Subject: Fluoroscopy room for remote control

Dear colleagues,

Hospitals ask us for one room that does swallow studies, angled views and plain chest films, with the staff behind the window. We need a remote-controlled X-ray room: a tilting patient table with its own tube, a second tube hung from the ceiling, and a wall stand. We expect to sell 300 a year.

Patients of up to 284 kg lie on the table, or stand on its footrest. For transfers the top must come below 750 mm, and it must tilt 90° both ways. Its tube and 43 × 43 cm detector should scan at least 1.3 m, angle 35° each way, and work at source distances from 1.2 to 1.65 m. We also need motorised compression of up to 150 N. The top may absorb no more than 0.6 mm of aluminium at 100 kV.

The ceiling tube is moved by hand over at least 3 × 1.3 m, with its axis between 350 and 1,750 mm above the floor. The stand takes 35 × 43 cm detectors to ISO 4090, upright or flat, with its centre between 350 and 1,600 mm.

The ceiling grid lies 3,224 mm above the floor and can carry 220 kg from us; the slab takes 2.2 t. Supply is 400 V three-phase, 6 kVA. The existing generator brings two 14 mm high-voltage cables to each tube (receptacles to IEC 60526). When anyone presses an emergency stop, or the power fails, every driven axis must stop and hold.

Works cost should stay under €70,000, without generator, tubes and detectors. We are a plate and welding shop. Our portal mill takes 3 × 2 m, and no single tool may cost more than €20,000.

Kind regards,
Head of product, imaging rooms

---

**What the loads come to**

- Patient: 284 kg, or 2.79 kN, spread over the top or standing on the footrest.
- Lift: about 1,220 kg of table (estimated) plus the patient is 1,504 kg × 9.81 = 14.8 kN.
- Tilt, with everything to one side: scanning parts 330 kg × 0.71 m = 2.3 kN m, the leaned column and tube 198 kg × 0.77 m = 1.5, and a patient 0.5 m off centre 1.4. That makes 5.2 kN m with the table flat, and a little more at a slight tilt, so I rate the drive at 7.
- Lean, with the table upright: 198 kg × 1.2 m = 2.3 kN m, rated 2.9.

**Choices that set the layout**

| Question | Taken | Other way | Why it loses |
|---|---|---|---|
| Passing the base when upright | Table runs 744 mm sideways as it tilts | Plain hinge over the base | The table's end swings 1,240 mm from the pivot. Over a 415 mm base the pivot must rise to 1,655 mm, not 1,315 |
| Holding the top | An arm at each end | Brackets along one side | They would stand in the detector's path |
| Raising the table | Screw jack | Counterweight | Another 1.2 t breaks the slab's 2.2 t |
| Ceiling telescope | Four tubes | Three tubes | Each joint then travels 830 mm and needs a 994 mm tube. That ends at 2,026 mm, below the last tube's top position of 2,050 |
| Balancing the stand | 47 kg counterweight | Motor alone | 461 N × 0.15 m/s = 69 W, from a 60 W motor |

**Tilting and running out on one motor**

A beam behind the patient carries top, tube and detector. It turns on a 400 mm crossed roller ring. A 20-tooth pinion drives a 74-tooth wheel of module 6. On the same shaft a 64-tooth gear rolls along a rack on the lift's saddle, so tilt and run-out can't lose step: π/2 × 74/20 × 128 mm = 744 mm.

At 7 kN m the pinion needs 7,000 / 0.222 × 0.060 = 1,890 N m. The 1.5 kW motor at 1,400 rpm gives 10.2 N m, or 3,580 through 350:1, so the gearbox must reach 53% efficiency, which its supplier has to confirm. Four 12 mm dowels on a 270 mm circle carry the torque into the beam: 13 kN each, or 115 MPa in shear, and twice that if their play leaves only two bearing.

The lift screw is 40 × 10, rated 25 kN. Two steel posts carry size 45 roller rails. Upright, a block sees an estimated 24 kN of pull and 21 kN sideways; 179 / 45 gives a static factor of 4. At its lowest the beam stops 5 mm above the safety mat on the base's lid, so a foot there stops the table first.

**A top that is strong only at its edges**

The absorption limit rules out a solid board. The 554 mm wide window has two 1 mm laminate skins on 38 mm of rigid foam. Aluminium edge rails outside it carry the patient. With the whole load in the middle they sag 2,790 × 2,324³ / (48 × 70,000 × 870,000) = 12 mm. The arms add up to 2 mm, and the detector housing lies 16 mm below.

The footrest slides on these rails. Two 8 mm latch pins hold it: 2,790 / 2 / 50 = 28 MPa.

**Scanning and angling the tube**

The carriage runs on two size 30 rails on the beam's front. A third rail on its roof carries the deck's rear edge, where the lean sector bears.

| Axis | Needed at the pinion | Motor and reducer at full axis speed, 85% efficient |
|---|---|---|
| Scan, 3.9 kN | 156 N m | 1 kW, 60:1: 170 N m |
| Lean, 2.9 kN m through 10:1 | 290 N m | 0.75 kW, 150:1: 326 N m |

The column's foot is a closed box, because the tube's weight twists it when the table is upright. The mast slides in the column on two size 20 rails, driven by a 16 × 5 ball screw.

The compressor's arm folds away beside the column. Pressing asks 150 N × 0.56 m × cos 21° = 78 N m of its hinge, which is rated at 90. A force sensor stops it at the set value.

**What hangs over people**

The ceiling and bridge rails are aluminium profiles, about 54 kg. The same sections in steel would weigh about 156 kg and take the ceiling load past 220. A spring balancer carries the head. The last tube hangs on two 3 mm ropes, each with its own terminal. One dowel carries their anchor, and a second stands free to catch it.

**Materials and processes at 300 a year**

| Pieces | Material | Process | What it asks of the shape |
|---|---|---|---|
| Posts, saddle, cross beam, table beam, arms | S355 | Laser or saw, weld, then mill | Paired rails lie in 1 mm grooves, milled after welding; beam with arms is 2.44 × 1.65 m and fits the mill |
| Floor plate, base front and rear | S235 | Laser, weld | Flat plates |
| Pinions, tilt wheel; racks, sector | 42CrMo4; C45 | Cut or turned, hobbed (racks milled), induction-hardened | Open tooth ends |
| Scan carriage plates, detector frames | 6061 | Laser, drill, tap | Flat plates |
| 22 curved covers, compression cone | ABS | Vacuum-formed | 3 mm wall, 1.5° draft (2.2° on the cone) |
| Ceiling and bridge rails, telescope, stand column, edge rails | 6063 | Extruded | One constant section |
| Top | Phenolic laminate, foam | Routed, bonded | Flat layers |
| Footrest | Plywood board, 6061 brackets | Routed, milled | Pocketed joints |
| Latch grips, lean guard | PA12 | Sintered | No tool needed |

The cost aim and the tool limit decide the covers: injection moulds for hoods this large would pass €20,000 each, with only 300 rooms a year to pay for them. They also favour welded plate over castings. Profile rails, rings, gearmotors, screws, balancer, tubes and detectors are bought.

**Cables that must bend for years**

From the base the cables hang in a loop to the tilt carriage, pass through the tilt ring and enter a chain in the beam. Its radius is 140 mm, ten diameters of the high-voltage cable. Elsewhere there is room for only 70 mm, so those cables must be a high-flex type. The ceiling tube's cables run in a hose held up by a spring reel.

All stop buttons lie in series in a two-channel loop. Opening it drops the contactor and the torque of every drive, and the spring-applied brakes close.

**Building and servicing it**

1. Anchor the welded base; fit electrics, lift rails, jack and saddle.
2. Add cross rails, tilt drive and ring. The wheel hangs on its dowels, which lead the beam on.
3. Fit the top and footrest, then scan carriage, column, mast and tube, and last the detector.
4. Route the cables with the mast right out, and close the remaining covers.
5. Hang the ceiling unit; anchor the stand and hang its weight.

Most covers come off by screws from outside. The scan hood parts under the column, so each half comes off sideways.

**Check against the brief**

| Target | Verdict |
|---|---|
| 284 kg patient | Drives and rails are sized for it. Clearance not shown: about 2 mm are left over the detector housing, before the window's own sag between the rails. Work that out, and lower the housing or stiffen the rails if it takes them up; load test to come |
| Top below 750 mm | Met: 650 |
| Tilt 90° both ways | Met with the lift at its top, where about 70 mm remain over the floor, less the contact strip; the controller lifts the table as it tilts |
| Scan 1.3 m; angle 35° | Met: 1.42 m; 40°, but with the table upright see the ceiling and the floor below |
| Source distance 1.2 to 1.65 m | Met: 1.13 to 1.83 m, but see the ceiling below |
| Compression 150 N | Met by rating: 300 N at the drive, and the hinge needs 78 of its 90 N m; to be tested |
| Top within 0.6 mm aluminium | Estimated 0.53; to be measured |
| Ceiling tube 3 × 1.3 m; axis 350 to 1,750 mm | Met: 3.44 × 1.5 m; 301 to 1,960 mm |
| Stand centre 350 to 1,600 mm, upright or flat | Upright met: 300 to 1,800 mm. Flat missed at the low end: the detector swings up over its hinge, so its centre only reaches down to about 500 mm. The hinge must sit 160 mm lower on the unit and as much further from the column; gas springs and carriage have to be worked out again for that |
| ISO 4090 detector | Met, in portrait only: the pocket takes 383.5 +1 by 15 +1 −2 mm |
| Ceiling load 220 kg | About 172 kg without the hose, which may add 48; to be weighed |
| Slab 2.2 t | Not shown. Budget 1.7 t; the pieces add up to about 1.93 t, of which 0.17 t hangs from the ceiling. With the patient the slab takes about 2.04 t, and 0.16 in hand is too little on estimates without cables. Weigh it all before release, and take plate out of base and saddle if it passes 2.2 |
| 6 kVA | Not shown. Four main axes give 2.8 kW, but their motors are rated 4.35; with 1.2 kW for the 24 V supplies, 0.45 is left for losses and reactive power. The controller must keep the four from running at full power together |
| Stop and hold | Provided on every driven axis; to be tested |
| Remote control | Nine table axes are driven; desk and software aren't in the model yet |
| Two 14 mm cables to each tube, IEC 60526 | Drawn so; the buyer must say whether the generator's cables are the high-flex type |
| Mill 3 × 2 m | Met for all that is milled; the 4.3 m ceiling rails are only sawn, drilled and tapped |
| €70,000; tools €20,000 | Not costed. Formed covers, welded plate and standard rails serve both, but parts and tools must be priced before release, first the die for the 420 mm wide stand column |

Weak spots that are still open:

- **Ceiling.** The mast's cap stands 1,522 mm above the top, and 1,972 at a source distance of 1.65 m. With the table flat, that distance is free only up to a top height of 1,252 mm. The compressor's arm needs the tube that far out to swing in or away. With the table upright and the column leaned upward, the tube stands higher than the cap. The controller must therefore work out the highest point of column and tube from the driven axes, whichever way the tube is turned, and stop them 50 mm below the grid, so at 1.65 m the flat table's top goes up to 1,202 mm.
- **Floor.** With the table upright and the carriage low, leaning the tube downward would strike the floor. The controller must stop the drives while column and tube are still 120 mm above it, whichever way the tube is turned. The stand's detector unit is tilted by hand, and at its lowest setting it would touch the floor past −5°, so a stop pin ends its tilt at −3°.
- **Sag.** With the table upright and the mast right out, the focus sags by an estimated 27 mm. The lean drive must make up for it, by about 0.9°, because the detector's recentring already needs 67 of its 70 mm to follow a 40° lean; that correction has to be worked out, and alignment measured there.
- **Finger gap.** I want 25 mm beside the detector housing at the end of its travel. A scan of 1.48 m would leave only about 16 at the stop button, so the scan's end stops stand 30 mm further in on each side. That gives 46, so the contact strips on the housing's sides may stand out up to 20 mm further than the button.
- **Feet and hands.** Upright, the table's end comes within 70 mm of the floor, and within 26 mm of the base: 744 run out, less 163 to the beam's underside and 555 to the base's side. A foot needs 120 in both places, so the gap to the floor misses that by 50 and the gap to the base by 94. Fingers round the top's edge can meet the housing 16 mm below it. Contact strips on the face and underside of both table ends, and on the housing's front and sides, must stop the drives; their thickness, and the speeds they allow, have to be worked out.
- **High-voltage cable.** Its supplier must confirm flexing at 70 mm before the first order.
- **Anchors.** The worst rear anchor takes an estimated 15 kN of uplift, which each site must prove.
- **Grids.** The table's second grid has no motorised changer, and the stand's grid is fixed. I still have to ask the buyer whether that will do.
- **Edges.** Many cut edges are drawn square. The shop breaks them by hand to 0.3 mm before coating, which takes time on every table.

The model that follows doesn't yet have the contact strips, the controller's limits at ceiling and floor, or the lower stand hinge. The table can't be released without the first two, nor the wall stand without the third.

design.py (build123d, millimetres) builds the pieces and their assembly, and ends with product, the parts list, where each made piece names the folder of its shop programs. Its other words: bodies: what moves as one, the first standing still; joins: how the copies of a body hold; joints: a tree, each at 0 in the pose drawn; stops: copies that meet at the end of a range; couples: gears, screws, belts and cables; springs: their two ends; cables: drawn only; order: each copy with the way it comes from, and how far; show: about six seconds of the product at work; stands: false if it is held, hung or bolted down; mounted: what a wall, door or bench holds; carries: the load of its use; yearly: how many are made in a year; spec: the ratings, loads, sizes and flows of such a product; drives: what moves each axis; tools: tool points with their payload. Part 1 of 7:

FILE: design.py
"""Fluoroscopy room: tilting table with tube column, ceiling tube and wall stand."""

import functools
import math
from collections import defaultdict, namedtuple
from contextlib import contextmanager

from build123d import *


# ---------------------------------------------------------------- sizes
# Travels, measured from the pose as drawn
TOP_HEIGHT, TOP_LOWEST, TOP_HIGHEST = 800, 650, 1333
SCAN_AT, SCAN_HALF = -105, 710
SID, SID_LEAST, SID_MOST = 1200, 1130, 1830  # from the focus, 55 under the tube's axis, to the detector
LIFT = (TOP_LOWEST - TOP_HEIGHT, TOP_HIGHEST - TOP_HEIGHT)
TILT, LEAN, TUBE_TURN = (-90, 90), (-40, 40), (-90, 180)
SCAN = (-SCAN_HALF - SCAN_AT, SCAN_HALF - SCAN_AT)
SOURCE = (SID_LEAST - SID, SID_MOST - SID)
SHIFT, RECENTRE, COMPRESS, UNPARK = (-160, 160), (-70, 70), (-250, 0), (0, 180)
BRIDGE, TROLLEY, STAGE, HEAD_TILT = (-1265, 2175), (-1500, 0), (-453, 100), (-125, 125)
GRIP_AT, KNOB_OFF, GRIP_HALF, DOG_D, DOG_L, BRACKET_TIP = -817, 16, 36, 6, 8, 812
GRIP_X = (GRIP_AT + KNOB_OFF, GRIP_AT - KNOB_OFF)
FOOTREST, LATCH_LIFT = (GRIP_X[0] + GRIP_HALF - BRACKET_TIP, 420), (0, 12)
STAND_AT, STAND_TILT, TRAY, UNLOAD = 1250, (-3, 90), (-212, 330), (0, 430)
STAND_SLIDE = (300 - STAND_AT, 1800 - STAND_AT)

# Gearing
MODULE, TILT_MODULE, BACKLASH, ROOT_SHARE = 4, 6, 0.3, 0.2
PITCH = math.pi * MODULE
WHEEL_TEETH, PINION_TEETH, RUNNER_TEETH, SECTOR_TEETH, RACK_TEETH = 74, 20, 64, 200, 130
WHEEL_R, TILT_PINION_R = (TILT_MODULE * z / 2 for z in (WHEEL_TEETH, PINION_TEETH))
PINION_R, RUNNER_R, SECTOR_R = (MODULE * z / 2 for z in (PINION_TEETH, RUNNER_TEETH, SECTOR_TEETH))
RACK_WIDTH, RACK_BACK = 30, 36
RUN_OUT = tuple(round(math.radians(a) * WHEEL_R / TILT_PINION_R * RUNNER_R) for a in TILT)

# Covers
WALL, SPARE, DRAFT, SHEET, OVERRUN, CAP_EDGE, SEAM = 3, 0.2, 1.5, 2, 30, 5, 1
SLOPE = math.tan(math.radians(DRAFT))

# Paired rails on weldments lie in grooves that are milled after welding
SEAT, SEAT_PLAY, SEAT_R = 1, 0.1, 6

# Of each set of dowels one has a close hole; the others have a slot or a wide hole, which takes up the scatter of their distance
DOWEL_PLAY, DOWEL_SLOT, WIDE_PLAY = 0.02, 14, 1

EDGE_BREAK = 0.3

# Base and lift: heights from the floor
FLOOR_T, BASE_FRONT, BASE_REAR, BASE_TOP, BASE_T = 15, 895, 1220, 408, 8
BASE_END = [(555, FLOOR_T), (555, 100), (520, 135), (520, BASE_TOP)]
INLET, ENTRY, ENTRY_HALF, CABLE_WAY = (455, 115), (225, 115), 22, (-84, 84, 46, 114, 24)
RESISTOR_X = (-410, -450, -490)
POST_X, POST_W, POST_FRONT, POST_REAR, POST_TOP, POST_T = 320, 100, 1696, 1846, 1210, 12
TIE_T, TIE_HALF, TIE_TOP = 5, POST_X + 20, 900
LIFT_Y, LIFT_BLOCKS, NUT_SHELF, JACK_H = 1727, (280, 560), 330, 120
SADDLE_FRONT, SADDLE_T, SADDLE_LOW, SADDLE_TOP, BLOCK_SEAT, REAR_ANCHORS = 1607, 25, 225, 926, 5, POST_REAR + 50

# Cross slide, tilt and beam: heights from the top's surface
TILT_Z = -18
SHAFT_Z = TILT_Z - WHEEL_R - TILT_PINION_R
CROSS_FRONT, CROSS_HALF, CROSS_H, CROSS_T = 1457, 1020, 250, 8
CROSS_LOW = SHAFT_Z + RUNNER_R + RACK_BACK
CROSS_RAILS, CROSS_BLOCKS, RUNNER_Y, RUNNER_ROOM = (82, -104), (-190, -88, 88, 190), 1558, RUNNER_R + 9
TILT_PLATE, TILT_PLATE_T, WHEEL_T, FLANGE_D, FLANGE_T, NECK_D, NECK_L, TILT_SHAFT, DOWEL = 1393, 20, 60, 320, 8, 130, 49, 60, 12
BEAM_FRONT, BEAM_REAR, BEAM_HALF, BEAM_TOP, BEAM_T, BEAM_WALL, BEAM_END_T = 929, 1280, 1143, 162, 8, 10, 15
BELLY, BEAM_RIBS = [(-BEAM_HALF, -177), (-300, -230), (300, -230), (BEAM_HALF, -177)], (-1080, -560, -115, 115, 1080)
SCAN_RAILS, DECK_RAIL, SCAN_BLOCK, SCAN_PINION, BEAM_PORT = (45, -135), 1256, 200, (150, 1144), (740, -27)

# Top, and the arms that carry it at both ends
TOP_HALF, TOP_SIDE, WINDOW, BOARD_SIDE, RAIL_H, RAIL_WALL, SKIN, END_BAR = 1178, 369, 277, 290, 40, 12, 1, 14
CORE = RAIL_H - 2 * SKIN
ARM_PAD, ARM_W, ARM_Z, ARM_H, ARM_T, ARM_FRONT, HEAD_ARM_FRONT, ARM_REAR = 20, 40, -117, 100, 8, -360, -160, 1250
ARM_X = BEAM_HALF + BEAM_END_T + ARM_PAD
SLIDE_X, SLIDE_T, SLEEVE_FRONT, HEAD_SLEEVE_FRONT, SLEEVE_REAR, SLEEVE_LOW, SLEEVE_OUT, SEAT_T = 1139, 10, -522, -322, 365, -175, 1240, 20
SHIFT_Z, SHIFT_FROM, SHIFT_NUT, SHIFT_RAILS, SHIFT_BLOCKS, HEAD_BLOCKS = -191, -220, -35, (ARM_Z + 26, ARM_Z - 26), (-210, 5, 220), (-125, 125)
SHIFT_BUSH, BUSH_D, RAIL_SLOT, RAIL_LIP = (1201, -180), 12, (361, -7), (366, -12)
LATCH_X, LATCH_Y, LATCH_PITCH, LATCH_PIN, LATCH_BOSS, LATCH_THREAD, BRACKET_TOP = 975, 350, 100, 8, 46, 28, 56
FOOT_X, FOOT_T, FOOT_SIDE, BRACKET_IN, BRACKET_OUT = 1130, 45, 388, 335, 400

# Scan carriage and column: x from the carriage's middle
PLATE_FRONT, PLATE_T, DECK_LOW, DECK_T, LEAN_Z = 865, 20, 205, 20, -45
ARCH_FRONT, ARCH_RIM, ARCH_HALF, HOOD_FRONT, HOOD_RIM, HOOD_WAIST = 848, 921, 352, 945, 1245, 358
SECTOR_Y, SECTOR_T, LEAN_PLATE, LEAN_SHAFT, NIP_GAP, GUARD_EAR = 1205, 25, 1262, 40, 2, 60
COLUMN_IN, COLUMN_T, COLUMN_FRONT, WEB_FRONT, WEB_T, SPINE_FRONT, SPINE_T = 92, 6, 783, 828, 12, 1012, 10
COLUMN_OUT, RELIEF_R, WEB_WAY = COLUMN_IN + COLUMN_T, 45, (68, 440)
SLOT_LOW, SLOT_HIGH, SHROUD_TOP, COLUMN_TOP, BOX_FACE, SOLE_Z, BRIDGE_Z, TAIL_LOW = 392, 1005, 1440, 1365, 780, -30, 488, 415
COLUMN_BACK = [(1403, TAIL_LOW), (1403, 581), (1152, 651), (1101, 702), (1101, SHROUD_TOP)]
MAST_W, MAST_D, MAST_FRONT, MAST_LOW, MAST_TOP, MAST_T = 140, 120, 863, 570, 1511, 6
MAST_RAIL, MAST_BLOCKS, SOURCE_HEAD, SOURCE_NUT = 46, (1256, 1336), 1290, 630
PRESS_RIM, PRESS_X, PRESS_SEAM, BOOT_SEAM, ARM_SEAM, PANEL_SEAM = 774, 42, 805, 270, 1183, -86
CHAIN_AT, CHAIN_ENDS, CHAIN_HIGH, CHAIN_HALF, CLAMP_H, SLOT_MID, SLOT_HALF = (-316, 1174), (150, -245), 134, 58, 12, -276, 800
CHAIN_R, CHAIN_L, LAID_R = 140, 1600, 70  # the cable chain's radius and length, and the least radius of the 75 kV cables outside it
CHAIN_LOW, CHAIN_BEND = CHAIN_HIGH - 2 * CHAIN_R, (CHAIN_L - math.pi * CHAIN_R + sum(CHAIN_ENDS) + SCAN_AT) / 2
RIB_LOW, RIB_NOTCH, RIB_NOTCH_HALF, SHIFT_WAY, SHIFT_WAY_D = -168, CHAIN_LOW + 26, 62, (1030, 10), 30
TUBE_Z, TUBE_D, TUBE_L, CRADLE_Z, CRADLE_T, TUBE_HOOD_RIM, TUBE_HOOD_HALF, ARM_NOSE = 1130, 160, 524, 1030, 12, 255, 325, 277
TUBE_ARM_TOP, TUBE_ARM_LOW, TUBE_ARM_IN, TUBE_ARM_HALF, HANDLE_X, HANDLE_D = 1250, 1133, 56, 88, 200, 22
PLUG_WAY, PLUG_WAY_Z, BUNDLE_D, BUNDLE_H, BUNDLE_CLAMPS = 76, 1192, 36, 53, ((-65, 1172), (1240, 572))
ROLL_LEGS, ROLL_ENDS, ROLL_BEND, ROLL_WAYS, ROLL_CLAMP_H = (1001, 860), (870, 600), 935, {8: 6, 14: 19}, 8  # the mast's cable loops: fixed leg first, and by diameter a cable's place in the clamps
PARK_AT, PARK_SLANT, CONE_FACE, CONE_H, CONE_LID, CONE_D = (0, 560, 838), 21, 388, 111, 12, 200
DETECTOR_Z, HOUSING_HALF, FRAME_IN, FRAME_T, BACK_T = -125, 293, 281, 10, 20
HOUSING_TOP, HOUSING_LOW, BOX_LOW, HOUSING_FRONT, BOX_FRONT, HOUSING_REAR = -61, -250, -500, -420, 503, 835
RECENTRE_RAILS, RECENTRE_BLOCKS, RECENTRE_Z, STOP_BUTTON = (-215, -400), (-215, 95), -305, (-368, -169)

# Ceiling unit: x and y from the telescope's axis
CEILING_AT, SWIVEL_SET, HEAD_AT, HEAD_HORNS = (-1055, -765), 35, (175, -200, 1660), (56, -114)
SWIVEL = (-180 - SWIVEL_SET, 180 - SWIVEL_SET)
TRACK_L, GANTRY_L, TRACK_H, TRACK_W, TRACK_WEB, ROLLER_D, ROLLER_W = 4300, 2100, 84, 32, 8, 52, 20
PLATE_OFF, CHANNEL_H, TREAD, TREAD_PLAY, ROLLER_FROM, FLANGE_H = 36, 60, (19, 27), 0.8, 3, 2.5  # across a track from its back; the rollers' plate is at PLATE_OFF
TRACK_Z, GANTRY_Z, TRACK_MID, TRACK_Y, GANTRY_X, GANTRY_END = 3182, 3082, 455, (35, -1700), 247, 100
TRACK_EAR, TRACK_EAR_T, HOSE_D, HOSE_PORT, SADDLE_H, COLLAR_H = 36, 10, 42, 62, 58, 92
HOSE_OUTLET, REEL_AT, REEL_D, REEL_W, REEL_POST, HANGER_Z, HANGER_H, HOSE_CORD = (165, 165), (-18, 2950), 128, 34, 54, 2636, 66, (0, 1250)
CANOPY_HALF, CANOPY_LOW, CANOPY_RIM, CANOPY_SEAM = 265, 2670, 2995, 40
STAGES = [(124, 2254, 3020), (102, 1985, 2918), (80, 1855, 2669), (58, 1750, 2539)]  # across flats, lower end, upper end
STAGE_T, STAGE_FLAT, STAGE_GAP, GUIDE_IN, GUIDE_NOSE, GUIDE_D, GUIDE_W = 6, 16, 5, 18, 18, 9, 16
GUIDE_SPANS, RACE_W, RACE_T, RACE_END, CORD_X = (164, 184, 184), 18, 1, 7, 12
ANCHOR_D, ANCHOR_L, ANCHOR_TOP, ANCHOR_ENDS, ANCHOR_PINS = 45, 62, STAGES[3][2] - 50, ((5, -10), (-5, -10)), (24, 48)
DRUM_AT, DRUM_R, SHEAVE_AT = (-33, -190, 2850), 86, (-60, 3070)
ROPES = [(1, 1.2, 12, 12), (2, 1.2, 4, 23), (3, 3, -6.5, 42), (3, 3, -11.5, 42)]  # stage that it carries, diameter, x, radius on its sheave

# Wall stand: x and y from the middle of the column's front
STAND_FOOT, STAND_HALF, STAND_DEPTH, STAND_WEB, STAND_SLOT, STAND_TOP, STAND_PLATE_T = (-2882, -925), 210, 167, -56, 109, 1965, 12
STAND_HINGE, BUCKY_BACK, BUCKY_FACE, BUCKY_HALF, BUCKY_HIGH, TRAY_X = (215, STAND_AT + 105), 282, 352, 345, 298, 300
PULLEY_AT, PULLEY_D, PULLEY_W, PULLEY_GROOVES = (-67, 2028), 90, 30, (7, 23)
PULLEY_SHAFT, PULLEY_SPAN, BEARING_H, BEARING_FOOT, BEARING_HOLES = 15, 66, 17, 6, 53
GAS_FOOT, GAS_HEAD, GAS_Y, GAS_EYE = (30, -100), (-12, -48), 160, 10  # the foot from the bucky's middle, the head from its hinge
VEE_ANGLE, VEE_DEPTH, VEE_ROOT = 60, 4, 1

# Standard parts
Guide = namedtuple("Guide", "width height block_w block_h block_l across along block_screw thread rail_screw pitch grams")
GUIDES = {  # profile rails to ISO 12090; size 45 runs on rollers
    20: Guide(20, 17.5, 44, 30, 78, 32, 36, 5, 6, 5, 60, 300),
    30: Guide(28, 26, 60, 45, 98, 40, 40, 8, 10, 8, 80, 880),
    45: Guide(45, 38, 86, 70, 153, 60, 60, 10, 17, 12, 52.5, 3180),
}
Ring = namedtuple("Ring", "outer inner height step outer_circle inner_circle screw count brake")
RINGS = {
    "Tilt": Ring(400, 236, 45, 5, 370, 270, 10, 8, 0),
    "Lean": Ring(210, 90, 25, 3, 187, 113, 8, 6, 0),
    "Turn": Ring(136, 62, 22, 2, 122, 76, 5, 4, 102),  # a high-voltage plug of 40 passes beside the other cable
    "Brake": Ring(120, 44, 22, 2, 105, 60, 5, 4, 88),
    "Swivel": Ring(120, 44, 22, 2, 105, 60, 5, 4, 0),
}
BRAKE_L, BRAKE_SEAT, TURN_SEAT = 45, RINGS["Brake"].brake + 0.5, RINGS["Turn"].brake + 0.5
Gearbox = namedtuple("Gearbox", "side corner depth motor_d offset reach shaft through holes screw neck_d neck_l")
GEARBOXES = {
    "Tilt": Gearbox(200, 6, 135, 150, 90, 470, TILT_SHAFT, True, 160, 10, NECK_D, NECK_L),
    "Scan": Gearbox(100, 6, 80, 76, 45, 185, 25, False, 76, 6, 0, 0),
    "Lean": Gearbox(136, 68, 80, 76, 40, 190, LEAN_SHAFT, False, 84, 6, 80, 28),
}
KEYS = {25: (8, 3), 40: (12, 3), 60: (18, 4)}  # DIN 6885: width, height over the shaft
HUBS, HUB_L, KEYED_PLAY = {25: 48, 40: 64, 60: 90}, 14, 0.03
BUFFERS = {20: ("End buffer", 12, 6), 30: ("Large buffer", 20, 12), 45: ("Lift buffer", 26, 16)}  # by the rail's size: diameter, thread
THREAD = {3: 0.5, 4: 0.7, 5: 0.8, 6: 1, 8: 1.25, 10: 1.5, 12: 1.75, 16: 2, 22: 1.5}
CLEARANCE = {3: 3.4, 4: 4.5, 5: 5.5, 6: 6.6, 8: 9, 10: 11, 12: 13.5, 16: 17.5}
CAP_HEAD = {3: 5.5, 4: 7, 5: 8.5, 6: 10, 8: 13, 10: 16, 12: 18, 16: 24}  # ISO 4762
SOCKET = {3: 2.5, 4: 3, 5: 4, 6: 5, 8: 6, 10: 8, 12: 10, 16: 14}
LENGTHS = (6, 8, 10, 12, 16, 20, 25, 30, 35, 40, 45, 50, 55, 60, 65, 70, 80, 90, 100, 110, 120)
CLAMP_AT, BASE_CLAMP_AT, CLIP_AT, TRENCH_Y, SPINE_WAY_Z = (-160, 1435, -33), (0, 1265, 80), (40, 1072, 680), 1310, 590
Core = namedtuple("Core", "d loom chain")  # a cable's diameter, and its place across the hanging loom and across the cable chain
CORES = {
    "scan motor": Core(10, -26, -9), "control": Core(10, -15, 2), "lean motor": Core(10, -4, 13), "anode": Core(14, 10, 27), "cathode": Core(14, 26, 43),
    "earth": Core(4, 37, -46), "shift motor": Core(6, 44, None), "drive supply": Core(10, 53, -20), "stator": Core(8, 63, -30), "image": Core(6, 71, -39),
}
LOOM, CHAIN = {c.loom: c.d for c in CORES.values()}, {c.chain: c.d for c in CORES.values() if c.chain}
BUNDLE = {"anode": (-7, 7), "cathode": (7, 7), "control": (0, -3), "drive supply": (-11, -5), "lean motor": (11, -5), "stator": (4, -13), "earth": (-4, -11)}
BUFFER_D, BUFFER_H, PIN_H, STUD, PIN_CIRCLE = 12, 11, 15, 6, 75
SPINDLE_FOOT, SPINDLE_SEAT, SMALL_BORE, SHAFT_FLAT, PARK_BORE, SPRING_PIN, TERMINAL_H = 22, 8, PULLEY_SHAFT + 0.02, 6.5, 20.02, 8, 30
BOARD_SIZE, BOARD_HOLES, BOARD_T, PILLAR_H = (110, 70), (100, 60), 1.6, 8
BOARD_PLUGS = {"in": (-30, 26), "out": (3, 26), "coil": (33, 26), "limits": (-28, -26), "keys": (0, -26), "stop": (28, -26), "drives": (48, 0)}
SWITCHGEAR = {  # length, width, height, fins
    "Inverter": (190, 80, 170, 5),
    "Servo drive": (220, 90, 200, 6),
    "Power supply": (130, 110, 125, 4),
    "Control supply": (125, 60, 125, 2),
    "Contactor": (90, 55, 95, 0),
    "Braking resistor": (165, 30, 60, 0),
    "Motor driver": (80, 56, 24, 0),
    "Key controller": (60, 44, 16, 0),
}

STEEL, STRONG, DC01, GEAR_STEEL = "mild steel S235", "structural steel S355", "steel DC01", "alloy steel 42CrMo4"
ALU, ALU_SHEET, ALU_PROFILE, ALU_SOFT = "aluminium 6061-T6", "aluminium 5052-H32", "aluminium 6063-T6", "aluminium 6061-T4"
WHITE, DARK, GREY = "#e4e2df paint", "#3c3b3a paint", "#77736f paint"
IVORY, LIME, BLACK, SILVER = "#e4e2df plastic", "#b4cb5e plastic", "black plastic", "aluminium"

X, Y, Z = Vector(1, 0, 0), Vector(0, 1, 0), Vector(0, 0, 1)
AXES = {"X": X, "Y": Y, "Z": Z}
CUT, KEEP = Mode.SUBTRACT, Mode.INTERSECT
SIDES = (1, -1)


# ---------------------------------------------------------------- sketches and features
def corners(points, inset=0.0):
    """A closed polygon (u, v[, radius]) moved inward by inset: each corner with its radius and the ways to its neighbours."""
    spots = [Vector(p[0], p[1]) for p in points]
    turn = math.copysign(1, sum(a.cross(b).Z for a, b in zip(spots, spots[1:] + spots[:1])))
    for k, spot in enumerate(spots):
        come, go = (spot - spots[k - 1]).normalized(), (spots[(k + 1) % len(spots)] - spot).normalized()
        radius = points[k][2] if len(points[k]) > 2 else 0
        radius -= inset * math.copysign(1, come.cross(go).Z * turn) * bool(radius)
        yield spot + Z.cross(come + go) * (turn * inset / (1 + come.dot(go))), max(radius, 0), come, go


def outline(points, inset=0.0):
    """The face inside a polygon with rounded corners."""
    edges, ends = [], []
    for spot, radius, come, go in corners(points, inset):
        half = math.acos(come.dot(go)) / 2
        ends.append((spot - come * (radius * math.tan(half)), spot + go * (radius * math.tan(half))))
        if radius:
            edges.append(Edge.make_three_point_arc(ends[-1][0], spot + (go - come).normalized() * (radius / math.cos(half) - radius), ends[-1][1]))
    edges += [Edge.make_line(a[1], b[0]) for a, b in zip(ends, ends[1:] + ends[:1]) if (a[1] - b[0]).length > 1e-6]
    return Face(Wire.combine(edges)[0])


def oblong(u0, u1, v0, v1, radius=0):
    return [(u0, v0, radius), (u1, v0, radius), (u1, v1, radius), (u0, v1, radius)]


def both(value):
    return (-value, value)


def round_hole(u, v, d):
    return oblong(u - d / 2, u + d / 2, v - d / 2, v + d / 2, d / 2)


def circle(d, count, start=0):
    return [(d / 2 * math.cos(a), d / 2 * math.sin(a)) for a in (math.radians(start + 360 * k / count) for k in range(count))]


def mirrored(half, apex=()):
    """The points of the right half, from the bottom up, closed by their mirror image."""
    return [*half, *apex, *((-p[0], *p[1:]) for p in reversed(half))]


def arch(half, radius, centre, corner):
    """The corners of an arch of this radius about (0, centre), from u = half over to u = -half."""
    angle = math.asin((half - corner) / (radius - corner))
    shoulder = centre + (radius - half * math.sin(angle)) / math.cos(angle)
    return [(half, shoulder, corner), (0, centre + radius / math.cos(angle), radius), (-half, shoulder, corner)]


def folded(path, thickness, radius):
    """The section of a bent sheet: one face follows the path, and the metal lies to its left."""
    spots = [Vector(*p) for p in path]
    ways = [(b - a).normalized() for a, b in zip(spots, spots[1:])]
    near, far = [], []
    for k, spot in enumerate(spots):
        come, go = ways[max(k - 1, 0)], ways[min(k, len(ways) - 1)]
        other, turn = spot + Z.cross(come + go) * (thickness / (1 + come.dot(go))), come.cross(go).Z
        near.append((spot.X, spot.Y, (radius + thickness * (turn > 0)) * (abs(turn) > 1e-9)))
        far.append((other.X, other.Y, (radius + thickness * (turn < 0)) * (abs(turn) > 1e-9)))
    return near + far[::-1]


def plane(axis, at):
    """Sketch planes: (u, v) is (y, z) across X, (x, z) across Y and (x, y) across Z."""
    return {"X": Plane.YZ.offset(at), "Y": Plane.XZ.offset(-at), "Z": Plane.XY.offset(at)}[axis]


def prism(axis, start, end, section, mode=Mode.ADD):
    face = outline(section) if isinstance(section, list) else section
    return extrude(plane(axis, start) * face, amount=abs(end - start), dir=AXES[axis] * math.copysign(1, end - start), mode=mode)


def slab(x0, x1, y0, y1, z0, z1, mode=Mode.ADD):
    with Locations(((x0 + x1) / 2, (y0 + y1) / 2, (z0 + z1) / 2)):
        Box(abs(x1 - x0), abs(y1 - y0), abs(z1 - z0), mode=mode)


def disc(axis, start, end, d, at=(0, 0), mode=Mode.ADD):
    prism(axis, start, end, Face(Wire.make_circle(d / 2, Plane((*at, 0)))), mode)


def box_tube(axis, start, end, u0, u1, v0, v1, wall):
    prism(axis, start, end, oblong(u0, u1, v0, v1, 1.5 * wall))
    prism(axis, start, end, outline(oblong(u0, u1, v0, v1, 1.5 * wall), wall), CUT)


def turned(profile, mode=Mode.ADD):
    """Revolves (radius, z[, fillet]) about Z."""
    revolve(Plane.XZ * outline(profile), Axis.Z, mode=mode)


def rod_path(points, radius):
    """The centre line of a bent rod."""
    spots, edges = [Vector(p) for p in points], []
    last = spots[0]
    for before, spot, after in zip(spots, spots[1:], spots[2:]):
        come, go = (spot - before).normalized(), (after - spot).normalized()
        leg = radius * math.tan(math.acos(come.dot(go)) / 2)
        edges += [Edge.make_line(last, spot - come * leg), Edge.make_tangent_arc(spot - come * leg, come, spot + go * leg)]
        last = spot + go * leg
    return Wire([*edges, Edge.make_line(last, spots[-1])])


def bent_rod(points, radius, d):
    start = Plane(Vector(points[0]), z_dir=Vector(points[1]) - Vector(points[0]))
    sweep(Face(Wire.make_circle(d / 2, start)), path=rod_path(points, radius))


def gear_face(teeth, module=MODULE):
    """Involute teeth at 20 degrees, with a tooth on +x."""
    pitch_r, pressure, pitch, root_r = module * teeth / 2, math.radians(20), math.pi * module, ROOT_SHARE * module
    base, tip, root = pitch_r * math.cos(pressure), pitch_r + module, pitch_r - 1.25 * module
    involute = lambda r: math.tan(a := math.acos(min(base / r, 1))) - a
    half = lambda r: (pitch / 2 - BACKLASH) / (2 * pitch_r) + involute(pitch_r) - involute(r)
    polar = lambda r, a: Vector(r * math.cos(a), r * math.sin(a))
    step, deep = 2 * math.pi / teeth, 1.25 * module - root_r
    corner = pitch / 4 + BACKLASH / 2 - deep * math.tan(pressure) - root_r / math.cos(pressure)

    def fillet_point(degrees):
        """Radius and angle from the tooth's middle, on the curve that the hob's rounded tip leaves."""
        slant = math.radians(degrees)
        x, y = pitch_r - deep - root_r * math.cos(slant), deep * math.tan(slant) + root_r * math.sin(slant)
        return math.hypot(x, y), step / 2 - math.atan2(y, x) + (deep * math.tan(slant) - corner) / pitch_r

    blend = [fillet_point(degrees) for degrees in ((0, 35, 55, 64, 70) if teeth < 30 else (0, 50, 70))]  # a pinion's curves take two arcs each
    foot, land, edges, last = blend[-1][0], blend[0][1], [], len(blend) - 1
    curve = [*blend, *((r, half(r)) for r in (foot + (tip - foot) * k / last for k in range(1, last + 1)))]
    for mid in (k * step for k in range(teeth)):
        edges += [Edge.make_three_point_arc(*(polar(r, mid + side * a) for r, a in curve[k:k + 3])) for side in SIDES for k in range(0, 2 * last, 2)]
        edges.append(Edge.make_three_point_arc(*(polar(tip, mid + side * half(tip)) for side in (-1, 0, 1))))
        edges.append(Edge.make_three_point_arc(*(polar(root, mid + a) for a in (land, step / 2, step - land))))
    return Face(Wire.combine(edges)[0])


def keyed_hub(length, shaft):
    """A hub under the teeth, and a sliding bore with lead-ins and a DIN 6885 keyway on +x."""
    (width, high), r = KEYS[shaft], (shaft + KEYED_PLAY) / 2
    disc("Z", -HUB_L, 0, HUBS[shaft])
    turned([(0, -HUB_L), (r + 0.5, -HUB_L), (r, 0.5 - HUB_L), (r, length - 0.5), (r + 0.5, length), (0, length)], CUT)
    slab(0, shaft / 2 + high + 0.3, -width / 2 - 0.02, width / 2 + 0.02, -HUB_L, length, CUT)


def cup(axis, rim, top, points, edge, wall):
    """A drafted body from the rim to a rounded top; with a wall, the room inside it. It runs on past the rim, where it is trimmed."""
    way, past = math.copysign(1, top - rim), OVERRUN + wall
    levels = ((rim - way * past, wall - past * SLOPE), (top - way * wall, wall + (abs(top - rim) - wall) * SLOPE))
    body = Solid.make_loft([(plane(axis, at) * outline(points, inset)).outer_wire() for at, inset in levels], ruled=True)
    return body.fillet(edge - wall, body.faces().sort_by(Axis((0, 0, 0), AXES[axis] * way))[-1].edges())


def loaf(axis, low, high, points, pull, rim, edge, wall):
    """A profile drawn out along the axis, between two ends that are rounded and lean in along the pull from the rim."""
    across = AXES[axis]
    body = Solid.extrude(plane(axis, low - 20) * outline(points, wall), across * (high - low + 40))
    for at, way in ((low + wall, -1), (high - wall, 1)):
        end = Plane(across * at + pull * (rim * sum(pull)), z_dir=across * way + pull * SLOPE)
        body = body.split(end, Keep.BOTTOM)
    back = body.faces().sort_by(Axis((0, 0, 0), pull))[0].edges()
    ends = [f for f in body.faces() if abs(f.normal_at().dot(across)) > 0.99]
    return body.fillet(edge - wall, [e for f in ends for e in f.edges() if e not in back])


def shell(body, x=(-3000, 3000), y=(-3000, 3000), z=(-3000, 4000)):
    """A formed skin, cut to these limits."""
    add(body(0))
    add(body(WALL), mode=CUT)
    slab(*x, *y, *z, KEEP)


def trim(name):
    for axis, outside, inside, points in TRIMS[name]:
        prism(axis, outside, inside, points, CUT)


def holes(name):
    """The holes that the layout's screws need in this piece."""
    bits = []
    for hole in HOLES[name]:
        r, core = hole.d / 2, (hole.d - (THREAD[hole.d] if hole.tap else 0)) / 2
        shape = [(0, -hole.above), (r, -hole.above), (r, hole.depth), (0, hole.depth)]
        if hole.blind:
            shape[3:] = [(core, hole.depth), (core, hole.blind)] * hole.tap + [(0, hole.blind + 0.6 * core)]
        if hole.sink:
            shape[:2] = [(0, -hole.sink - 0.5), (hole.sink_d / 2, -hole.sink - 0.5), (hole.sink_d / 2, 0), (r, 0)]
        bits.append(Plane(hole.at, z_dir=hole.way).location * Solid.revolve(Plane.XZ * outline(shape), 360, Axis.Z))
    if bits:
        add(bits, mode=CUT)


def rail_seats(name, depth=SEAT):
    """The grooves that the layout's rails or blocks lie in."""
    for face in SEATS[name]:
        extrude(face, amount=2 * depth, mode=CUT)


# ---------------------------------------------------------------- the parts list
Bore = namedtuple("Bore", "at way d depth above tap blind sink sink_d")
PIECES, MAKERS, TRIMS, HOLES, SEATS, SLOTS = {}, {}, {}, defaultdict(list), defaultdict(list), defaultdict(list)


def made(name, material, finish):
    def listed(function):
        PIECES[name] = {"folder": name.lower().replace(" ", "_").replace("-", "_"), "material": material, "finish": finish}
        MAKERS[name] = functools.cache(function)
        return MAKERS[name]
    return listed


def bought(name, sold_as, maker, *sizes, **words):
    PIECES[name] = {"bought": sold_as, **words}
    MAKERS[name] = functools.cache(lambda: maker(name, *sizes))


def stud(d, length, pitch=None):
    return [{"male": True, "d": d, "pitch": pitch or THREAD[d], "from": [0, 0, 0], "to": [0, 0, -length]}]


# ---------------------------------------------------------------- bought parts
def make_screw(name, standard, d, length):
    with BuildPart() as p:
        if standard == "ISO4762":
            top = d
            turned([(0, -length), (d / 2, -length), (d / 2, 0), (CAP_HEAD[d] / 2, 0), (CAP_HEAD[d] / 2, top), (0, top)])
        elif standard == "ISO7380":
            top = 0.55 * d
            turned([(0, -length), (d / 2, -length), (d / 2, 0), (0.95 * d, 0), (0.95 * d, 0.08 * d), (0.78 * d, 0.33 * d), (0.4 * d, top), (0, top)])
        else:
            top = 0
            disc("Z", -length, 0, d)
        flats = SOCKET[d] * (1 if standard == "ISO4762" else 0.62)
        prism("Z", top, top - 0.45 * d, [(flats * 0.577 * math.cos(k * math.pi / 3), flats * 0.577 * math.sin(k * math.pi / 3)) for k in range(6)], CUT)
    return p.part


def rail_section(size):
    g = GUIDES[size]
    half = g.width / 2
    return mirrored([(half, 0), (half, 0.3 * g.height), (0.72 * half, 0.45 * g.height), (0.72 * half, 0.6 * g.height), (half, 0.75 * g.height), (half, g.height)])


def make_rail(name, size, length):
    with BuildPart() as p:
        prism("X", -length / 2, length / 2, rail_section(size))
        holes(name)
    return p.part


def make_block(name, size):
    g = GUIDES[size]
    with BuildPart() as p:
        slab(-0.36 * g.block_l, 0.36 * g.block_l, -g.block_w / 2, g.block_w / 2, 0.16 * g.block_h, g.block_h)
        slab(-g.block_l / 2, g.block_l / 2, 1 - g.block_w / 2, g.block_w / 2 - 1, 0.16 * g.block_h, g.block_h - 1)  # end caps and wipers
        prism("X", -g.block_l, g.block_l, outline(rail_section(size), -0.04), CUT)
        holes(name)
    return p.part


def make_ring(name, kind, outer):
    """One ring of a crossed roller bearing: the outer stands on z = 0, the inner ends at the full height."""
    g = RINGS[kind]
    race, mid = (g.outer_circle + g.inner_circle) / 4 + (0.03 if outer else -0.03), g.height / 2
    low, high, edge = (0, g.height - g.step, g.outer / 2) if outer else (g.step, g.height, g.inner / 2)
    with BuildPart() as p:
        turned([(edge, low), (race, low), (race, mid - 4), (race + 3, mid), (race, mid + 4), (race, high), (edge, high)])
        if outer and g.brake:  # the brake's housing passes through the plate that the ring stands on
            turned(oblong(g.inner / 2, g.brake / 2, -BRAKE_L, 0))
        for face, depth in SLOTS[name]:
            extrude(face, amount=depth, mode=CUT)
        holes(name)
    return p.part


def make_gearbox(name, kind):
    """Right-angle gearbox with brake motor and encoder; the flange is z = 0, the motor points to +x."""
    g = GEARBOXES[kind]
    worm = (-g.offset, -g.depth / 2)
    with BuildPart() as p:
        prism("Z", -g.depth, 0, oblong(-g.side / 2, g.side / 2, -g.side / 2, g.side / 2, g.corner))
        disc("X", g.corner - 6 - g.side / 2, g.side / 2 + 12, 0.62 * g.depth, worm)
        size = min(g.motor_d, g.depth - 4)
        disc("X", g.side / 2 + 12, 0.8 * g.reach, size, worm)
        disc("X", 0.8 * g.reach, 0.93 * g.reach, 0.9 * size, worm)  # brake
        disc("X", 0.93 * g.reach, g.reach, 0.6 * size, worm)  # encoder
        if g.neck_d:  # the neck is its pilot, and holds the output bearing right behind the pinion
            turned([(0, 0), (g.neck_d / 2 - 0.05, 0), (g.neck_d / 2 - 0.05, g.neck_l - 1), (g.neck_d / 2 - 1, g.neck_l), (0, g.neck_l)])
        disc("Z", -g.depth - 1 if g.through else -50, g.neck_l + 1, g.shaft + 0.1, mode=CUT)
        disc("Z", -40, -25, g.shaft + 10.1, mode=CUT)
        holes(name)
    return p.part


def make_output(name, d, front, back, keys, flat=None):
    """A gearmotor's output shaft as delivered, with its keys, flat or cross hole."""
    with BuildPart() as p:
        disc("Z", back, front, d)
        disc("Z", -39.95, -25.05, d + 10)
        for start, end in keys:
            slab(0, d / 2 + KEYS[d][1], -KEYS[d][0] / 2, KEYS[d][0] / 2, start, end)
        if flat:
            slab(-d, d, SHAFT_FLAT, d, *flat, CUT)
        holes(name)
    return p.part


def make_inline_gearmotor(name, d, shaft):
    with BuildPart() as p:
        disc("Z", -50, 0, d)
        disc("Z", -85, -50, 54)
        disc("Z", -100, -85, 44)  # brake and encoder
        disc("Z", -45, 0, shaft + 0.1, mode=CUT)
        disc("Z", -40, -25, shaft + 10.1, mode=CUT)
        holes(name)
    return p.part


def make_spindle(name, d, length):
    """A ball screw's spindle, from its thrust bearing in the case along +z."""
    with BuildPart() as p:
        turned([(0, -19.95), (d / 2 + 2.5, -19.95), (d / 2 + 2.5, -8.05), (d / 2, -8.05), (d / 2, length - 1), (d / 2 - 1, length), (0, length)])
    return p.part


def spindle_seat(d):
    turned([(0, -20), (d / 2 + 2.55, -20), (d / 2 + 2.55, -8), (d / 2 + 0.05, -8), (d / 2 + 0.05, 1), (0, 1)], CUT)


def make_spindle_motor(name):
    """A 24 V gearmotor on the bearing block of a small ball screw; its foot lies toward -x."""
    with BuildPart() as p:
        slab(-SPINDLE_FOOT, 14, -16, 16, -28, 0)
        slab(-SPINDLE_FOOT, 8 - SPINDLE_FOOT, -29, 29, -28, 0)
        disc("Z", -100, -28, 38)
        disc("Z", -120, -100, 32)
        spindle_seat(10)
        holes(name)
    return p.part


def make_block_nut(name, d, x0, x1):
    with BuildPart() as p:
        slab(x0, x1, -20, 20, -20, 20)
        disc("Z", -20, 20, d + 0.1, mode=CUT)
        holes(name)
    return p.part


def make_source_head(name):
    """Belt head of the mast's screw, which hangs along +z beside its motor; the flange bears on the spine."""
    with BuildPart() as p:
        slab(-13, 96, -20, 20, -36, 0)
        slab(25, 96, -20, 20, 0, 14)
        slab(25, 31, -20, 20, 14, 92)
        slab(25, 31, -44, 44, 92, 112)
        disc("Z", 14, 150, 60, (65, 0))
        disc("Z", 150, 185, 50, (65, 0))  # brake and encoder
        spindle_seat(16)
        holes(name)
    return p.part


def make_lift_gear(name):
    """Flat helical gear case under the lift screw, with the brake motor standing beside it."""
    with BuildPart() as p:
        slab(-245, 110, -80, 115, -JACK_H, -105)
        prism("Z", -105, 0, oblong(-245, 70, -48, 115, 25))
        disc("Z", 0, 290, 150, (-165, 35))
        disc("Z", 290, 350, 136, (-165, 35))  # brake
        disc("Z", 350, 385, 70, (-165, 35))  # encoder
        slab(-205, -125, -72, 0, 150, 240)  # terminal box
        spindle_seat(40)
        holes(name)
    return p.part


def make_lift_nut(name):
    """Flange nut to DIN 69051, with the safety nut on top."""
    with BuildPart() as p:
        turned([(20.05, -16), (47, -16), (47, 0), (31.5, 0), (31.5, 55), (28, 55), (28, 76), (20.05, 76)])
        holes(name)
    return p.part


def make_studded(name, steps, thread, length):
    """A round part that stands on z = 0 in steps (diameter, top), with a threaded stud below."""
    with BuildPart() as p:
        disc("Z", -length, 0, thread)
        for (d, top), low in zip(steps, [0, *(s[1] for s in steps)]):
            disc("Z", low, top, d)
    return p.part


def make_pillar(name):
    with BuildPart() as p:
        disc("Z", -5, 0, 3)
        disc("Z", 0, PILLAR_H, 6)
        disc("Z", 1, PILLAR_H, 3, mode=CUT)
    return p.part


def make_switchgear(name):
    """A housed electrical unit on a foot plate, with its terminals in front."""
    length, width, height, fins = SWITCHGEAR[name]
    with BuildPart() as p:
        slab(-width / 2, width / 2, -length / 2 - 16, length / 2 + 16, 0, 3)
        slab(-width / 2, width / 2, -length / 2, length / 2, 3, height)
        slab(-0.4 * width, 0.4 * width, -0.45 * length, -0.25 * length, height, height + 14)
        for k in range(fins):
            slab(width * ((k + 0.7) / (fins + 0.8) - 0.5), width * ((k + 1.1) / (fins + 0.8) - 0.5), -length / 2, length / 2, 8, 40, CUT)
        holes(name)
    return p.part


def make_inlet(name):
    with BuildPart() as p:
        slab(-62, 62, -24, 24, 0, 5)
        prism("Z", -30, 32, oblong(-44, 44, -19, 19, 5))
        prism("Z", 14, 32, oblong(-40, 40, -15, 15, 3), CUT)
        holes(name)
    return p.part


def make_entry(name):
    """Two halves close round the high-voltage cables, once their plugs have gone through the wall."""
    with BuildPart() as p:
        prism("Z", 0, 15, oblong(-64, 64, -36, 36, 8))
        for side in SIDES:
            disc("Z", 0, 15, CORES["anode"].d + 0.4, (side * ENTRY_HALF, 0), CUT)
        holes(name)
    return p.part


def make_hose_saddle(name):
    with BuildPart() as p:
        prism("X", -20, 20, [(-33, 0, 2), (33, 0, 2), (33, SADDLE_H + 28, 24), (-33, SADDLE_H + 28, 24)])
        disc("X", -20, 20, HOSE_D + 1, (0, SADDLE_H), CUT)
        disc("Z", -8, 0, 8)
    return p.part


def make_collar(name, d, high, thread):
    """A split ring round a hose or a bundle of cables, on a post."""
    with BuildPart() as p:
        disc("Z", -thread, 0, thread)
        disc("Z", 0, high, 14)
        disc("X", -12, 12, d + 22, (0, high))
        disc("X", -12, 12, d + 1, (0, high), CUT)
    return p.part


def make_hose_grommet(name):
    bore_r, neck_r, rim_r = (HOSE_D + 1) / 2, (HOSE_PORT - 2 * SPARE) / 2, HOSE_PORT / 2 + 4
    with BuildPart() as p:
        turned([(bore_r, -WALL), (neck_r, -WALL), (neck_r, 0), (rim_r, 0), (rim_r, 6, 3), (bore_r + 5, 20, 3), (bore_r, 20, 1)])
    return p.part


def make_hose_reel(name):
    """The case stands off on a post; spring and drum are inside."""
    rim, face = REEL_D / 2, REEL_POST + REEL_W
    with BuildPart() as p:
        turned([(0, -10), (5, -10), (5, 0), (10, 0), (10, REEL_POST), (rim, REEL_POST), (rim, face - 6), (rim - 6, face), (22, face), (22, face - 4), (10, face - 4), (10, face + 6), (0, face + 6)])
        prism("Z", face - 4, face + 3, oblong(-52, 0, -4, 4, 3))  # the lever that sets the spring
    return p.part


def make_hose_hanger(name):
    """A split ring round the hose, which runs along x; the cord is crimped into its stem."""
    with BuildPart() as p:
        disc("X", -14, 14, HOSE_D + 20)
        fillet(p.edges().filter_by(GeomType.CIRCLE), 3)
        turned([(0, 0), (4, 0), (4, HANGER_H - 26), (7, HANGER_H - 22), (7, HANGER_H - 4), (3, HANGER_H), (0, HANGER_H)])
        disc("X", -14, 14, HOSE_D + 1, mode=CUT)
    return p.part


def make_bush(name):
    with BuildPart() as p:
        turned([(3.1, -ARM_T), (BUSH_D / 2 - 0.05, -ARM_T), (BUSH_D / 2 - 0.05, 0), (BUSH_D / 2 + 1, 0), (BUSH_D / 2 + 1, 1.5), (5, 1.5), (3.1, -3)])
    return p.part


def make_flange_bearing(name):
    with BuildPart() as p:
        prism("Z", 0, BEARING_FOOT, [(40, 0, 7), (0, 25, 21), (-40, 0, 7), (0, -25, 21)])
        disc("Z", 0, BEARING_H - 5, 38)
        disc("Z", 0, BEARING_H, 23)
        disc("Z", 0, BEARING_H, PULLEY_SHAFT + 0.06, mode=CUT)
        holes(name)
    return p.part


def make_gas_spring(name, length):
    """From the rod's eye at the origin along z to the cylinder's; the eyes lie along x."""
    with BuildPart() as p:
        disc("Z", 0, length, 8)
        turned([(0, length - 160), (9, length - 160, 2), (9, length - 16, 4), (0, length - 16)])
        for z in (0, length):
            disc("X", -GAS_EYE / 2, GAS_EYE / 2, 16, (0, z))
            disc("X", -GAS_EYE, GAS_EYE, 8.1, (0, z), CUT)
    return p.part


def make_clamp_knob(name, length):
    with BuildPart() as p:
        turned([(0, -length - DOG_L), (DOG_D / 2 - 0.5, -length - DOG_L), (DOG_D / 2, 1 - length - DOG_L), (DOG_D / 2, -length), (4, -length), (4, 3), (15, 3), (15, 14), (0, 14)])
    return p.part


def make_anchor(name, d, grip, tip):
    """Washer and hexagon on z = 0; the shank is drawn as far as the floor or ceiling."""
    with BuildPart() as p:
        disc("Z", -grip, tip, d)
        disc("Z", 0, 0.2 * d, 1.9 * d)
        prism("Z", 0.2 * d, d, circle(1.75 * d, 6))
    return p.part


def make_dowel(name, length):
    with BuildPart() as p:
        turned([(0, 0), (DOWEL / 2 - 0.5, 0), (DOWEL / 2, 2), (DOWEL / 2, length - 2), (DOWEL / 2 - 0.5, length), (0, length)])
    return p.part


def make_guide_roller(name):
    """The threaded sleeve lies in a stage's wall under z = 0, and turns round the roller's carrier to set the play."""
    with BuildPart() as p:
        disc("Z", RACE_T - STAGE_T, 0, 22)
        disc("Z", 0, STAGE_GAP / 2, GUIDE_NOSE)
        disc("X", -GUIDE_W / 2, GUIDE_W / 2, GUIDE_D, (0, STAGE_GAP - GUIDE_D / 2 - 0.05))
    return p.part


def make_plunger(name, moving):
    """The collar stands on z = 0; the pin reaches 10 into the edge rail."""
    r, foot = LATCH_PIN / 2, -LATCH_BOSS - BRACKET_TOP
    with BuildPart() as p:
        if moving:
            turned([(0, foot - 10), (r - 1, foot - 10), (r, foot - 9), (r, -30), (5.5, -30), (5.5, -26), (r, -26), (r, 9), (16, 9), (22, 15, 3), (22, 23, 5), (0, 23)])
        else:
            turned([(r + 0.03, foot + 2), (6.9, foot + 2), (6.9, -LATCH_BOSS - LATCH_THREAD), (8, -LATCH_BOSS - LATCH_THREAD), (8, 0), (12, 0), (12, 9), (r + 0.03, 9)])
            disc("Z", -30, -26 + LATCH_LIFT[1], 11.1, mode=CUT)
    return p.part


def make_spiral_cover(name):
    with BuildPart() as p:
        turned(oblong(23, 33, 0, NUT_SHELF - 16 - FLOOR_T - JACK_H))
    return p.part


def make_strip(name, length, width, height):
    with BuildPart() as p:
        slab(-length / 2, length / 2, 0, width, 0, height)
    return p.part


def make_grommet(name):
    with BuildPart() as p:
        prism("Y", 0, BASE_T, outline(oblong(*CABLE_WAY), 0.05))
        prism("Y", BASE_T, BASE_T + 3, outline(oblong(*CABLE_WAY), -5))
        prism("Y", 0, BASE_T + 3, outline(oblong(*CABLE_WAY), 4), CUT)
    return p.part


def make_cable_clamp(name, high, loom, stud_l=10):
    with BuildPart() as p:
        prism("X", -8, 8, oblong(-max(loom) - 10, 10 - min(loom), 0, high + 12, 3))
        for offset, d in loom.items():
            disc("X", -8, 8, d + 0.4, (-offset, high), CUT)
        disc("Z", -stud_l, 0, STUD)
    return p.part


def make_flat_unit(name, length, width, height):
    with BuildPart() as p:
        prism("Z", 0, height, oblong(-length / 2, length / 2, -width / 2, width / 2, 6))
        holes(name)
    return p.part

def make_tube_housing(name, d, length, port, horns=None):
    """Lead-lined housing along x, with its port face this far below the axis. Its two cable horns point back, or stand upright at these places."""
    with BuildPart() as p:
        disc("X", -length / 2, length / 2, d)
        fillet(p.edges().filter_by(GeomType.CIRCLE), 8)
        slab(-62, 62, -46, 46, -port, -20)
        for side in SIDES:
            if horns:
                disc("Z", 8 - port, 0, 56, (side * horns[0], horns[1]))
                disc("Y", horns[1], 0, 50, (side * horns[0], 36 - port))
            else:
                disc("Y", 0, d / 2 + 2, 56, (side * 0.31 * length, 0))
        holes(name)
    return p.part


def make_table_collimator(name):
    """The flange is z = 0; two field knobs, a window and six keys face -y."""
    with BuildPart() as p:
        prism("Z", -230, -28, oblong(-98, 98, -118, 132, 8))
        disc("Z", -28, -8, 104)
        prism("Z", -8, 0, oblong(-124, 124, -40, 40, 10))
        for side in SIDES:
            disc("Y", -118, -122, 54, (side * 56, -150))
            disc("Y", -122, -134, 38, (side * 56, -150))
            slab(side * 70, side * 90, -112, 126, -244, -230)  # accessory rails
            slab(side * 97, side * 98, -106, -104, -230, -28, CUT)  # the front panel's seam
            for z in (-115, -185):  # lamps
                disc("Y", -118, -119.5, 6, (side * 56, z))
        for z in (-56, -72):
            disc("Y", -118, -120, 9, (-52, z))
        slab(97, 98, 84, 110, -86, -50, CUT)  # the type plate's recess
        for x in (-52, -22, 22, 52):
            slab(x - 7, x + 7, -121, -118, -214, -200)
        slab(-36, 42, -118, -115, -84, -48, CUT)
        slab(-62, 62, -60, 70, -230, -224, CUT)
        slab(30, 90, 132, 165, -150, -100)  # plug
        holes(name)
    return p.part


def make_head_collimator(name):
    with BuildPart() as p:
        prism("Z", -128, -14, oblong(-116, 116, -125, 85, 22))
        disc("Z", -14, -8, 100)
        prism("Z", -8, 0, oblong(-62, 62, -60, 60, 10))
        slab(-30, 30, -150, -50, -8, 0)
        for side in SIDES:
            disc("X", side * 116, side * 132, 28, (-85, -86))
        holes(name)
    return p.part


def make_display(name):
    """Black glass front with the 6.5 inch screen and touch keys; it lies on z = 0."""
    with BuildPart() as p:
        prism("Z", 0, 9, mirrored([(112, -52, 6), (104, -30, 20), (104, 94, 10)]) + [(0, -112, 190)])
        slab(-62, 48, -18, 66, 8, 9, CUT)
        holes(name)
    return p.part


def make_keypad(name):
    with BuildPart() as p:
        prism("Z", 0, 1, oblong(-120, 120, -15, 15, 14))
        for k in range(-4, 5):
            for row in (0,) if abs(k) in (0, 4) else (-7, 7):
                disc("Z", 1, 2.5, 9, (24 * k, row))
    return p.part


def make_balancer(name):
    """Spring case with its tracking motor and brake; the drum turns beside it on z."""
    with BuildPart() as p:
        disc("Z", -130, 0, 210)
        slab(-70, 70, 60, 118, -130, 0)
        slab(-125, 125, 110, 118, -130, 0)
        disc("Z", -200, -130, 70, (0, -30))
        spindle_seat(24)
        holes(name)
    return p.part


def make_drum(name):
    """Three steps pay out one, two and three thirds of the tube's travel."""
    with BuildPart() as p:
        turned([(0, -19.95), (14.5, -19.95), (14.5, -8.05), (12, -8.05), (12, 3), (95, 3), (95, 6), (0, 6)])
        for thirds, start, end in ((3, 6, 32), (2, 34, 46), (1, 48, 60)):
            disc("Z", start, end, 2 * DRUM_R * thirds / 3 - 3)
            disc("Z", end, end + 2, 2 * DRUM_R * thirds / 3 + 10)
    return p.part


def make_sheave_block(name):
    """A sheave for each rope, on one axle along x; the foot bears on the trolley's bulkhead."""
    face = -STAGES[0][0] / 2 - 10 - SHEAVE_AT[0]
    with BuildPart() as p:
        slab(-30, 30, face - 8, face, -130, -42)
        for side in SIDES:
            slab(side * 17, side * 22, face - 8, 12, -46, 12)
        disc("X", -20, 20, 10)
        for _, d, x, r in ROPES:
            disc("X", x - 2.3, x + 2.3, 2 * r - d)
        holes(name)
    return p.part


def make_spring_pin(name, length):
    with BuildPart() as p:
        r = SPRING_PIN / 2 + 0.02
        turned([(2.5, -length / 2), (r - 0.5, -length / 2), (r, 1.5 - length / 2), (r, length / 2 - 1.5), (r - 0.5, length / 2), (2.5, length / 2)])
    return p.part


def make_nut(name):
    with BuildPart() as p:
        prism("Z", 0, 10.8, [(10.39 * math.cos(k * math.pi / 3), 10.39 * math.sin(k * math.pi / 3)) for k in range(6)])
        disc("Z", 10.8, 14.4, 16.9)
        disc("Z", 0, 14.4, 12, mode=CUT)
    return p.part


def make_pad(name, d, height):
    with BuildPart() as p:
        disc("Z", 0, height, d)
    return p.part


def screw_name(standard, d, length):
    name = f"{dict(ISO4762='Cap', ISO7380='Button', ISO4026='Set')[standard]} screw M{d}x{length}"
    if name not in PIECES:
        bought(name, f"{standard} M{d}x{length}", make_screw, standard, d, length)
    return name


for size, g in GUIDES.items():
    bought(f"Rail block {size}", f"profile rail block size {size}{' on rollers, C0 179 kN' * (size == 45)}, sealed, threads M{g.block_screw} x {g.thread}", make_block, size, finish="steel", material="steel", grams=g.grams)
for kind, sold_as, grams in (("Tilt", "sealed crossed roller slewing bearing 236 x 400", 11000), ("Lean", "crossed roller bearing 90 x 210", 2300),
                             ("Brake", "crossed roller bearing 44 x 120 on a spring-applied tooth brake 88 x 45, 24 V, 60 Nm", 2200),
                             ("Turn", "crossed roller bearing 62 x 136 on a spring-applied tooth brake 102 x 45, 24 V, 80 Nm", 2600),
                             ("Swivel", "rotary unit 44 x 120 with a spring-applied 24 V brake, detents every 45 degrees and a trailing stop at 180 each way", 750)):
    bought(f"{kind} outer ring", sold_as, make_ring, kind, True, finish="steel", material="steel", grams=grams)
    bought(f"{kind} inner ring", sold_as, make_ring, kind, False, finish="steel", material="steel", grams=0.24 * grams if RINGS[kind].brake else 0.7 * grams)
MOTOR = dict(finish="#5b6770 paint", material="aluminium")
BRIGHT = dict(finish="steel", material="steel")
sold_as = "helical worm geared motor 400 V 1.5 kW, 350:1, with extended output bearing, brake, absolute encoder and cam limit switches"
bought("Tilt gearmotor", sold_as, make_gearbox, "Tilt", grams=48000, **MOTOR)
bought("Tilt output shaft", sold_as, make_output, TILT_SHAFT, 123, -188, [(52, 121), (-187, -147)], grams=7000, **BRIGHT)
sold_as = "bevel planetary gearmotor with servo motor 400 V 1 kW, 60:1, brake, absolute encoder and cam limit switches"
bought("Scan gearmotor", sold_as, make_gearbox, "Scan", grams=7500, **MOTOR)
bought("Scan output shaft", sold_as, make_output, 25, 60, -45, [(22, 58)], grams=450, **BRIGHT)
sold_as = "bevel planetary gearmotor with servo motor 400 V 0.75 kW, 150:1, taper roller output bearings for 15 kN overhung, brake, absolute encoder and cam limit switches"
bought("Lean gearmotor", sold_as, make_gearbox, "Lean", grams=11000, **MOTOR)
bought("Lean output shaft", sold_as, make_output, LEAN_SHAFT, 69, -45, [(31, 67)], grams=1200, **BRIGHT)
sold_as = "strain wave geared motor 24 V 90 W, 160:1, with brake and encoder"
bought("Parking gearmotor", sold_as, make_inline_gearmotor, 80, 20, grams=2000, **MOTOR)
bought("Parking output shaft", sold_as, make_output, 20, 52, -42, [], grams=260, **BRIGHT)
sold_as = "planetary geared motor 24 V 60 W, 90:1, with clutch for moving by hand, brake and encoder"
bought("Stand gearmotor", sold_as, make_inline_gearmotor, 60, PULLEY_SHAFT, grams=1300, **MOTOR)
bought("Stand output shaft", sold_as, make_output, PULLEY_SHAFT, PULLEY_SPAN + 12, -42, [], (39, 51), grams=190, **BRIGHT)
bought("Flange bearing", "self-aligning ball bearing 15 in a two-bolt flange, UFL002", make_flange_bearing, grams=90, **BRIGHT)
sold_as = "ball screw jack 40 x 10 with safety nut, spiral spring cover and brake motor 400 V 1.1 kW, 9:1, encoder"
bought("Lift gearmotor", sold_as, make_lift_gear, grams=34000, **MOTOR)
bought("Lift spindle", sold_as, make_spindle, 40, 815, grams=7400, **BRIGHT)
bought("Lift nut", sold_as, make_lift_nut, grams=1800, **BRIGHT)
bought("Spindle cover", sold_as, make_spiral_cover, grams=900, finish="blackened steel", material="spring steel")
sold_as = "ball screw drive 16 x 5 with belt head and brake motor 24 V 150 W, encoder"
bought("Mast motor", sold_as, make_source_head, grams=3000, **MOTOR)
bought("Mast spindle", sold_as, make_spindle, 16, 760, grams=1100, **BRIGHT)
bought("Mast nut", sold_as, make_block_nut, 16, -14, 12, grams=260, **BRIGHT)
for kind, length, power in (("Shift", 375, "90 W"), ("Recentring", 200, "90 W"), ("Compressor", 360, "20 W, force sensor, slip clutch")):
    sold_as = f"ball screw drive 10 x 4 x {length} with geared motor 24 V {power}, brake and encoder"
    bought(f"{kind} motor", sold_as, make_spindle_motor, grams=850, **MOTOR)
    bought(f"{kind} spindle", sold_as, make_spindle, 10, length, grams=0.6 * length, **BRIGHT)
    bought(f"{kind} nut", sold_as, make_block_nut, 10, -16, SPINDLE_SEAT, grams=230, **BRIGHT)
sold_as = "spring balancer 400 to 600 N with stepped drum, backup rope, tracking motor 24 V 100 W and brake"
bought("Balancer", sold_as, make_balancer, grams=21000, **MOTOR)
bought("Balancer drum", sold_as, make_drum, grams=4000, finish="aluminium", material="aluminium")
bought("Sheave block", "block of four rope sheaves on ball bearings, 2 kN", make_sheave_block, grams=900, **BRIGHT)
bought("Cord terminal", "swage terminal for wire rope 1.2 with M3 stud", make_studded, [(5, 14)], 3, 5, grams=3, threads=stud(3, 5), **BRIGHT)
bought("Rope terminal", "swage terminal for wire rope 4 with M6 stud", make_studded, [(8, TERMINAL_H)], STUD, 9, grams=14, threads=stud(STUD, 9), **BRIGHT)
bought("Hoist terminal", "swage terminal for wire rope 3 with M6 stud", make_studded, [(7, TERMINAL_H)], STUD, 9, grams=11, threads=stud(STUD, 9), **BRIGHT)
bought("Spring pin 70", "slotted spring pin to ISO 8752, 8 x 70", make_spring_pin, 70, grams=17, finish="blackened steel", material="spring steel")
bought("Lock nut", "ISO7040 M12", make_nut)
for length in (50, 65, 90):
    bought(f"Dowel {length}", f"hardened dowel pin to ISO 8734, {DOWEL} x {length}", make_dowel, length, grams=0.88 * length, **BRIGHT)
bought("Floor anchor", "bonded floor anchor M16 with nut and washer", make_anchor, 16, FLOOR_T, 22, grams=110, finish="blackened steel", material="steel")
bought("Ceiling bolt", "ceiling bolt M10 with washer and channel nut", make_anchor, 10, TRACK_EAR_T, 10, grams=25, finish="zinc steel", material="steel")
bought("Guide roller", "adjustable guide roller 9 x 16 on a full complement of needles, 2.5 kN, in a threaded sleeve M22 x 1.5", make_guide_roller, grams=22, threads=stud(22, STAGE_T - RACE_T), **BRIGHT)
RACES = [span + STAGE[1] - STAGE[0] + 2 * RACE_END for span in GUIDE_SPANS]
for length in dict.fromkeys(RACES):
    bought(f"Race strip {length}", f"hardened and ground steel strip {RACE_W} x {RACE_T} x {length}", make_strip, length, RACE_W, RACE_T, grams=round(0.14 * length), finish="steel", material="spring steel")
sold_as = "gas spring 8 x 18, 330 N, 305 long with a stroke of 100, on two pivot studs M8"
GAS_ENDS = Vector(GAS_FOOT[0], 0, GAS_FOOT[1]), Vector(STAND_HINGE[0] + GAS_HEAD[0], 0, STAND_HINGE[1] - STAND_AT + GAS_HEAD[1])
bought("Gas spring", sold_as, make_gas_spring, (GAS_ENDS[1] - GAS_ENDS[0]).length, grams=190, finish="black paint", material="steel")
for name, face, thread in (("Foot stud", STAND_SLOT + 3, 6), ("Head stud", STAND_SLOT + 35, 9)):
    shoulder = GAS_Y - face - GAS_EYE / 2 - SPARE
    steps = [(20, shoulder), (8, shoulder + GAS_EYE + 2 * SPARE), (14, shoulder + GAS_EYE + 4)]
    bought(name, sold_as, make_studded, steps, 8, thread, grams=round(2.5 * shoulder + 12), threads=stud(8, thread), **BRIGHT)
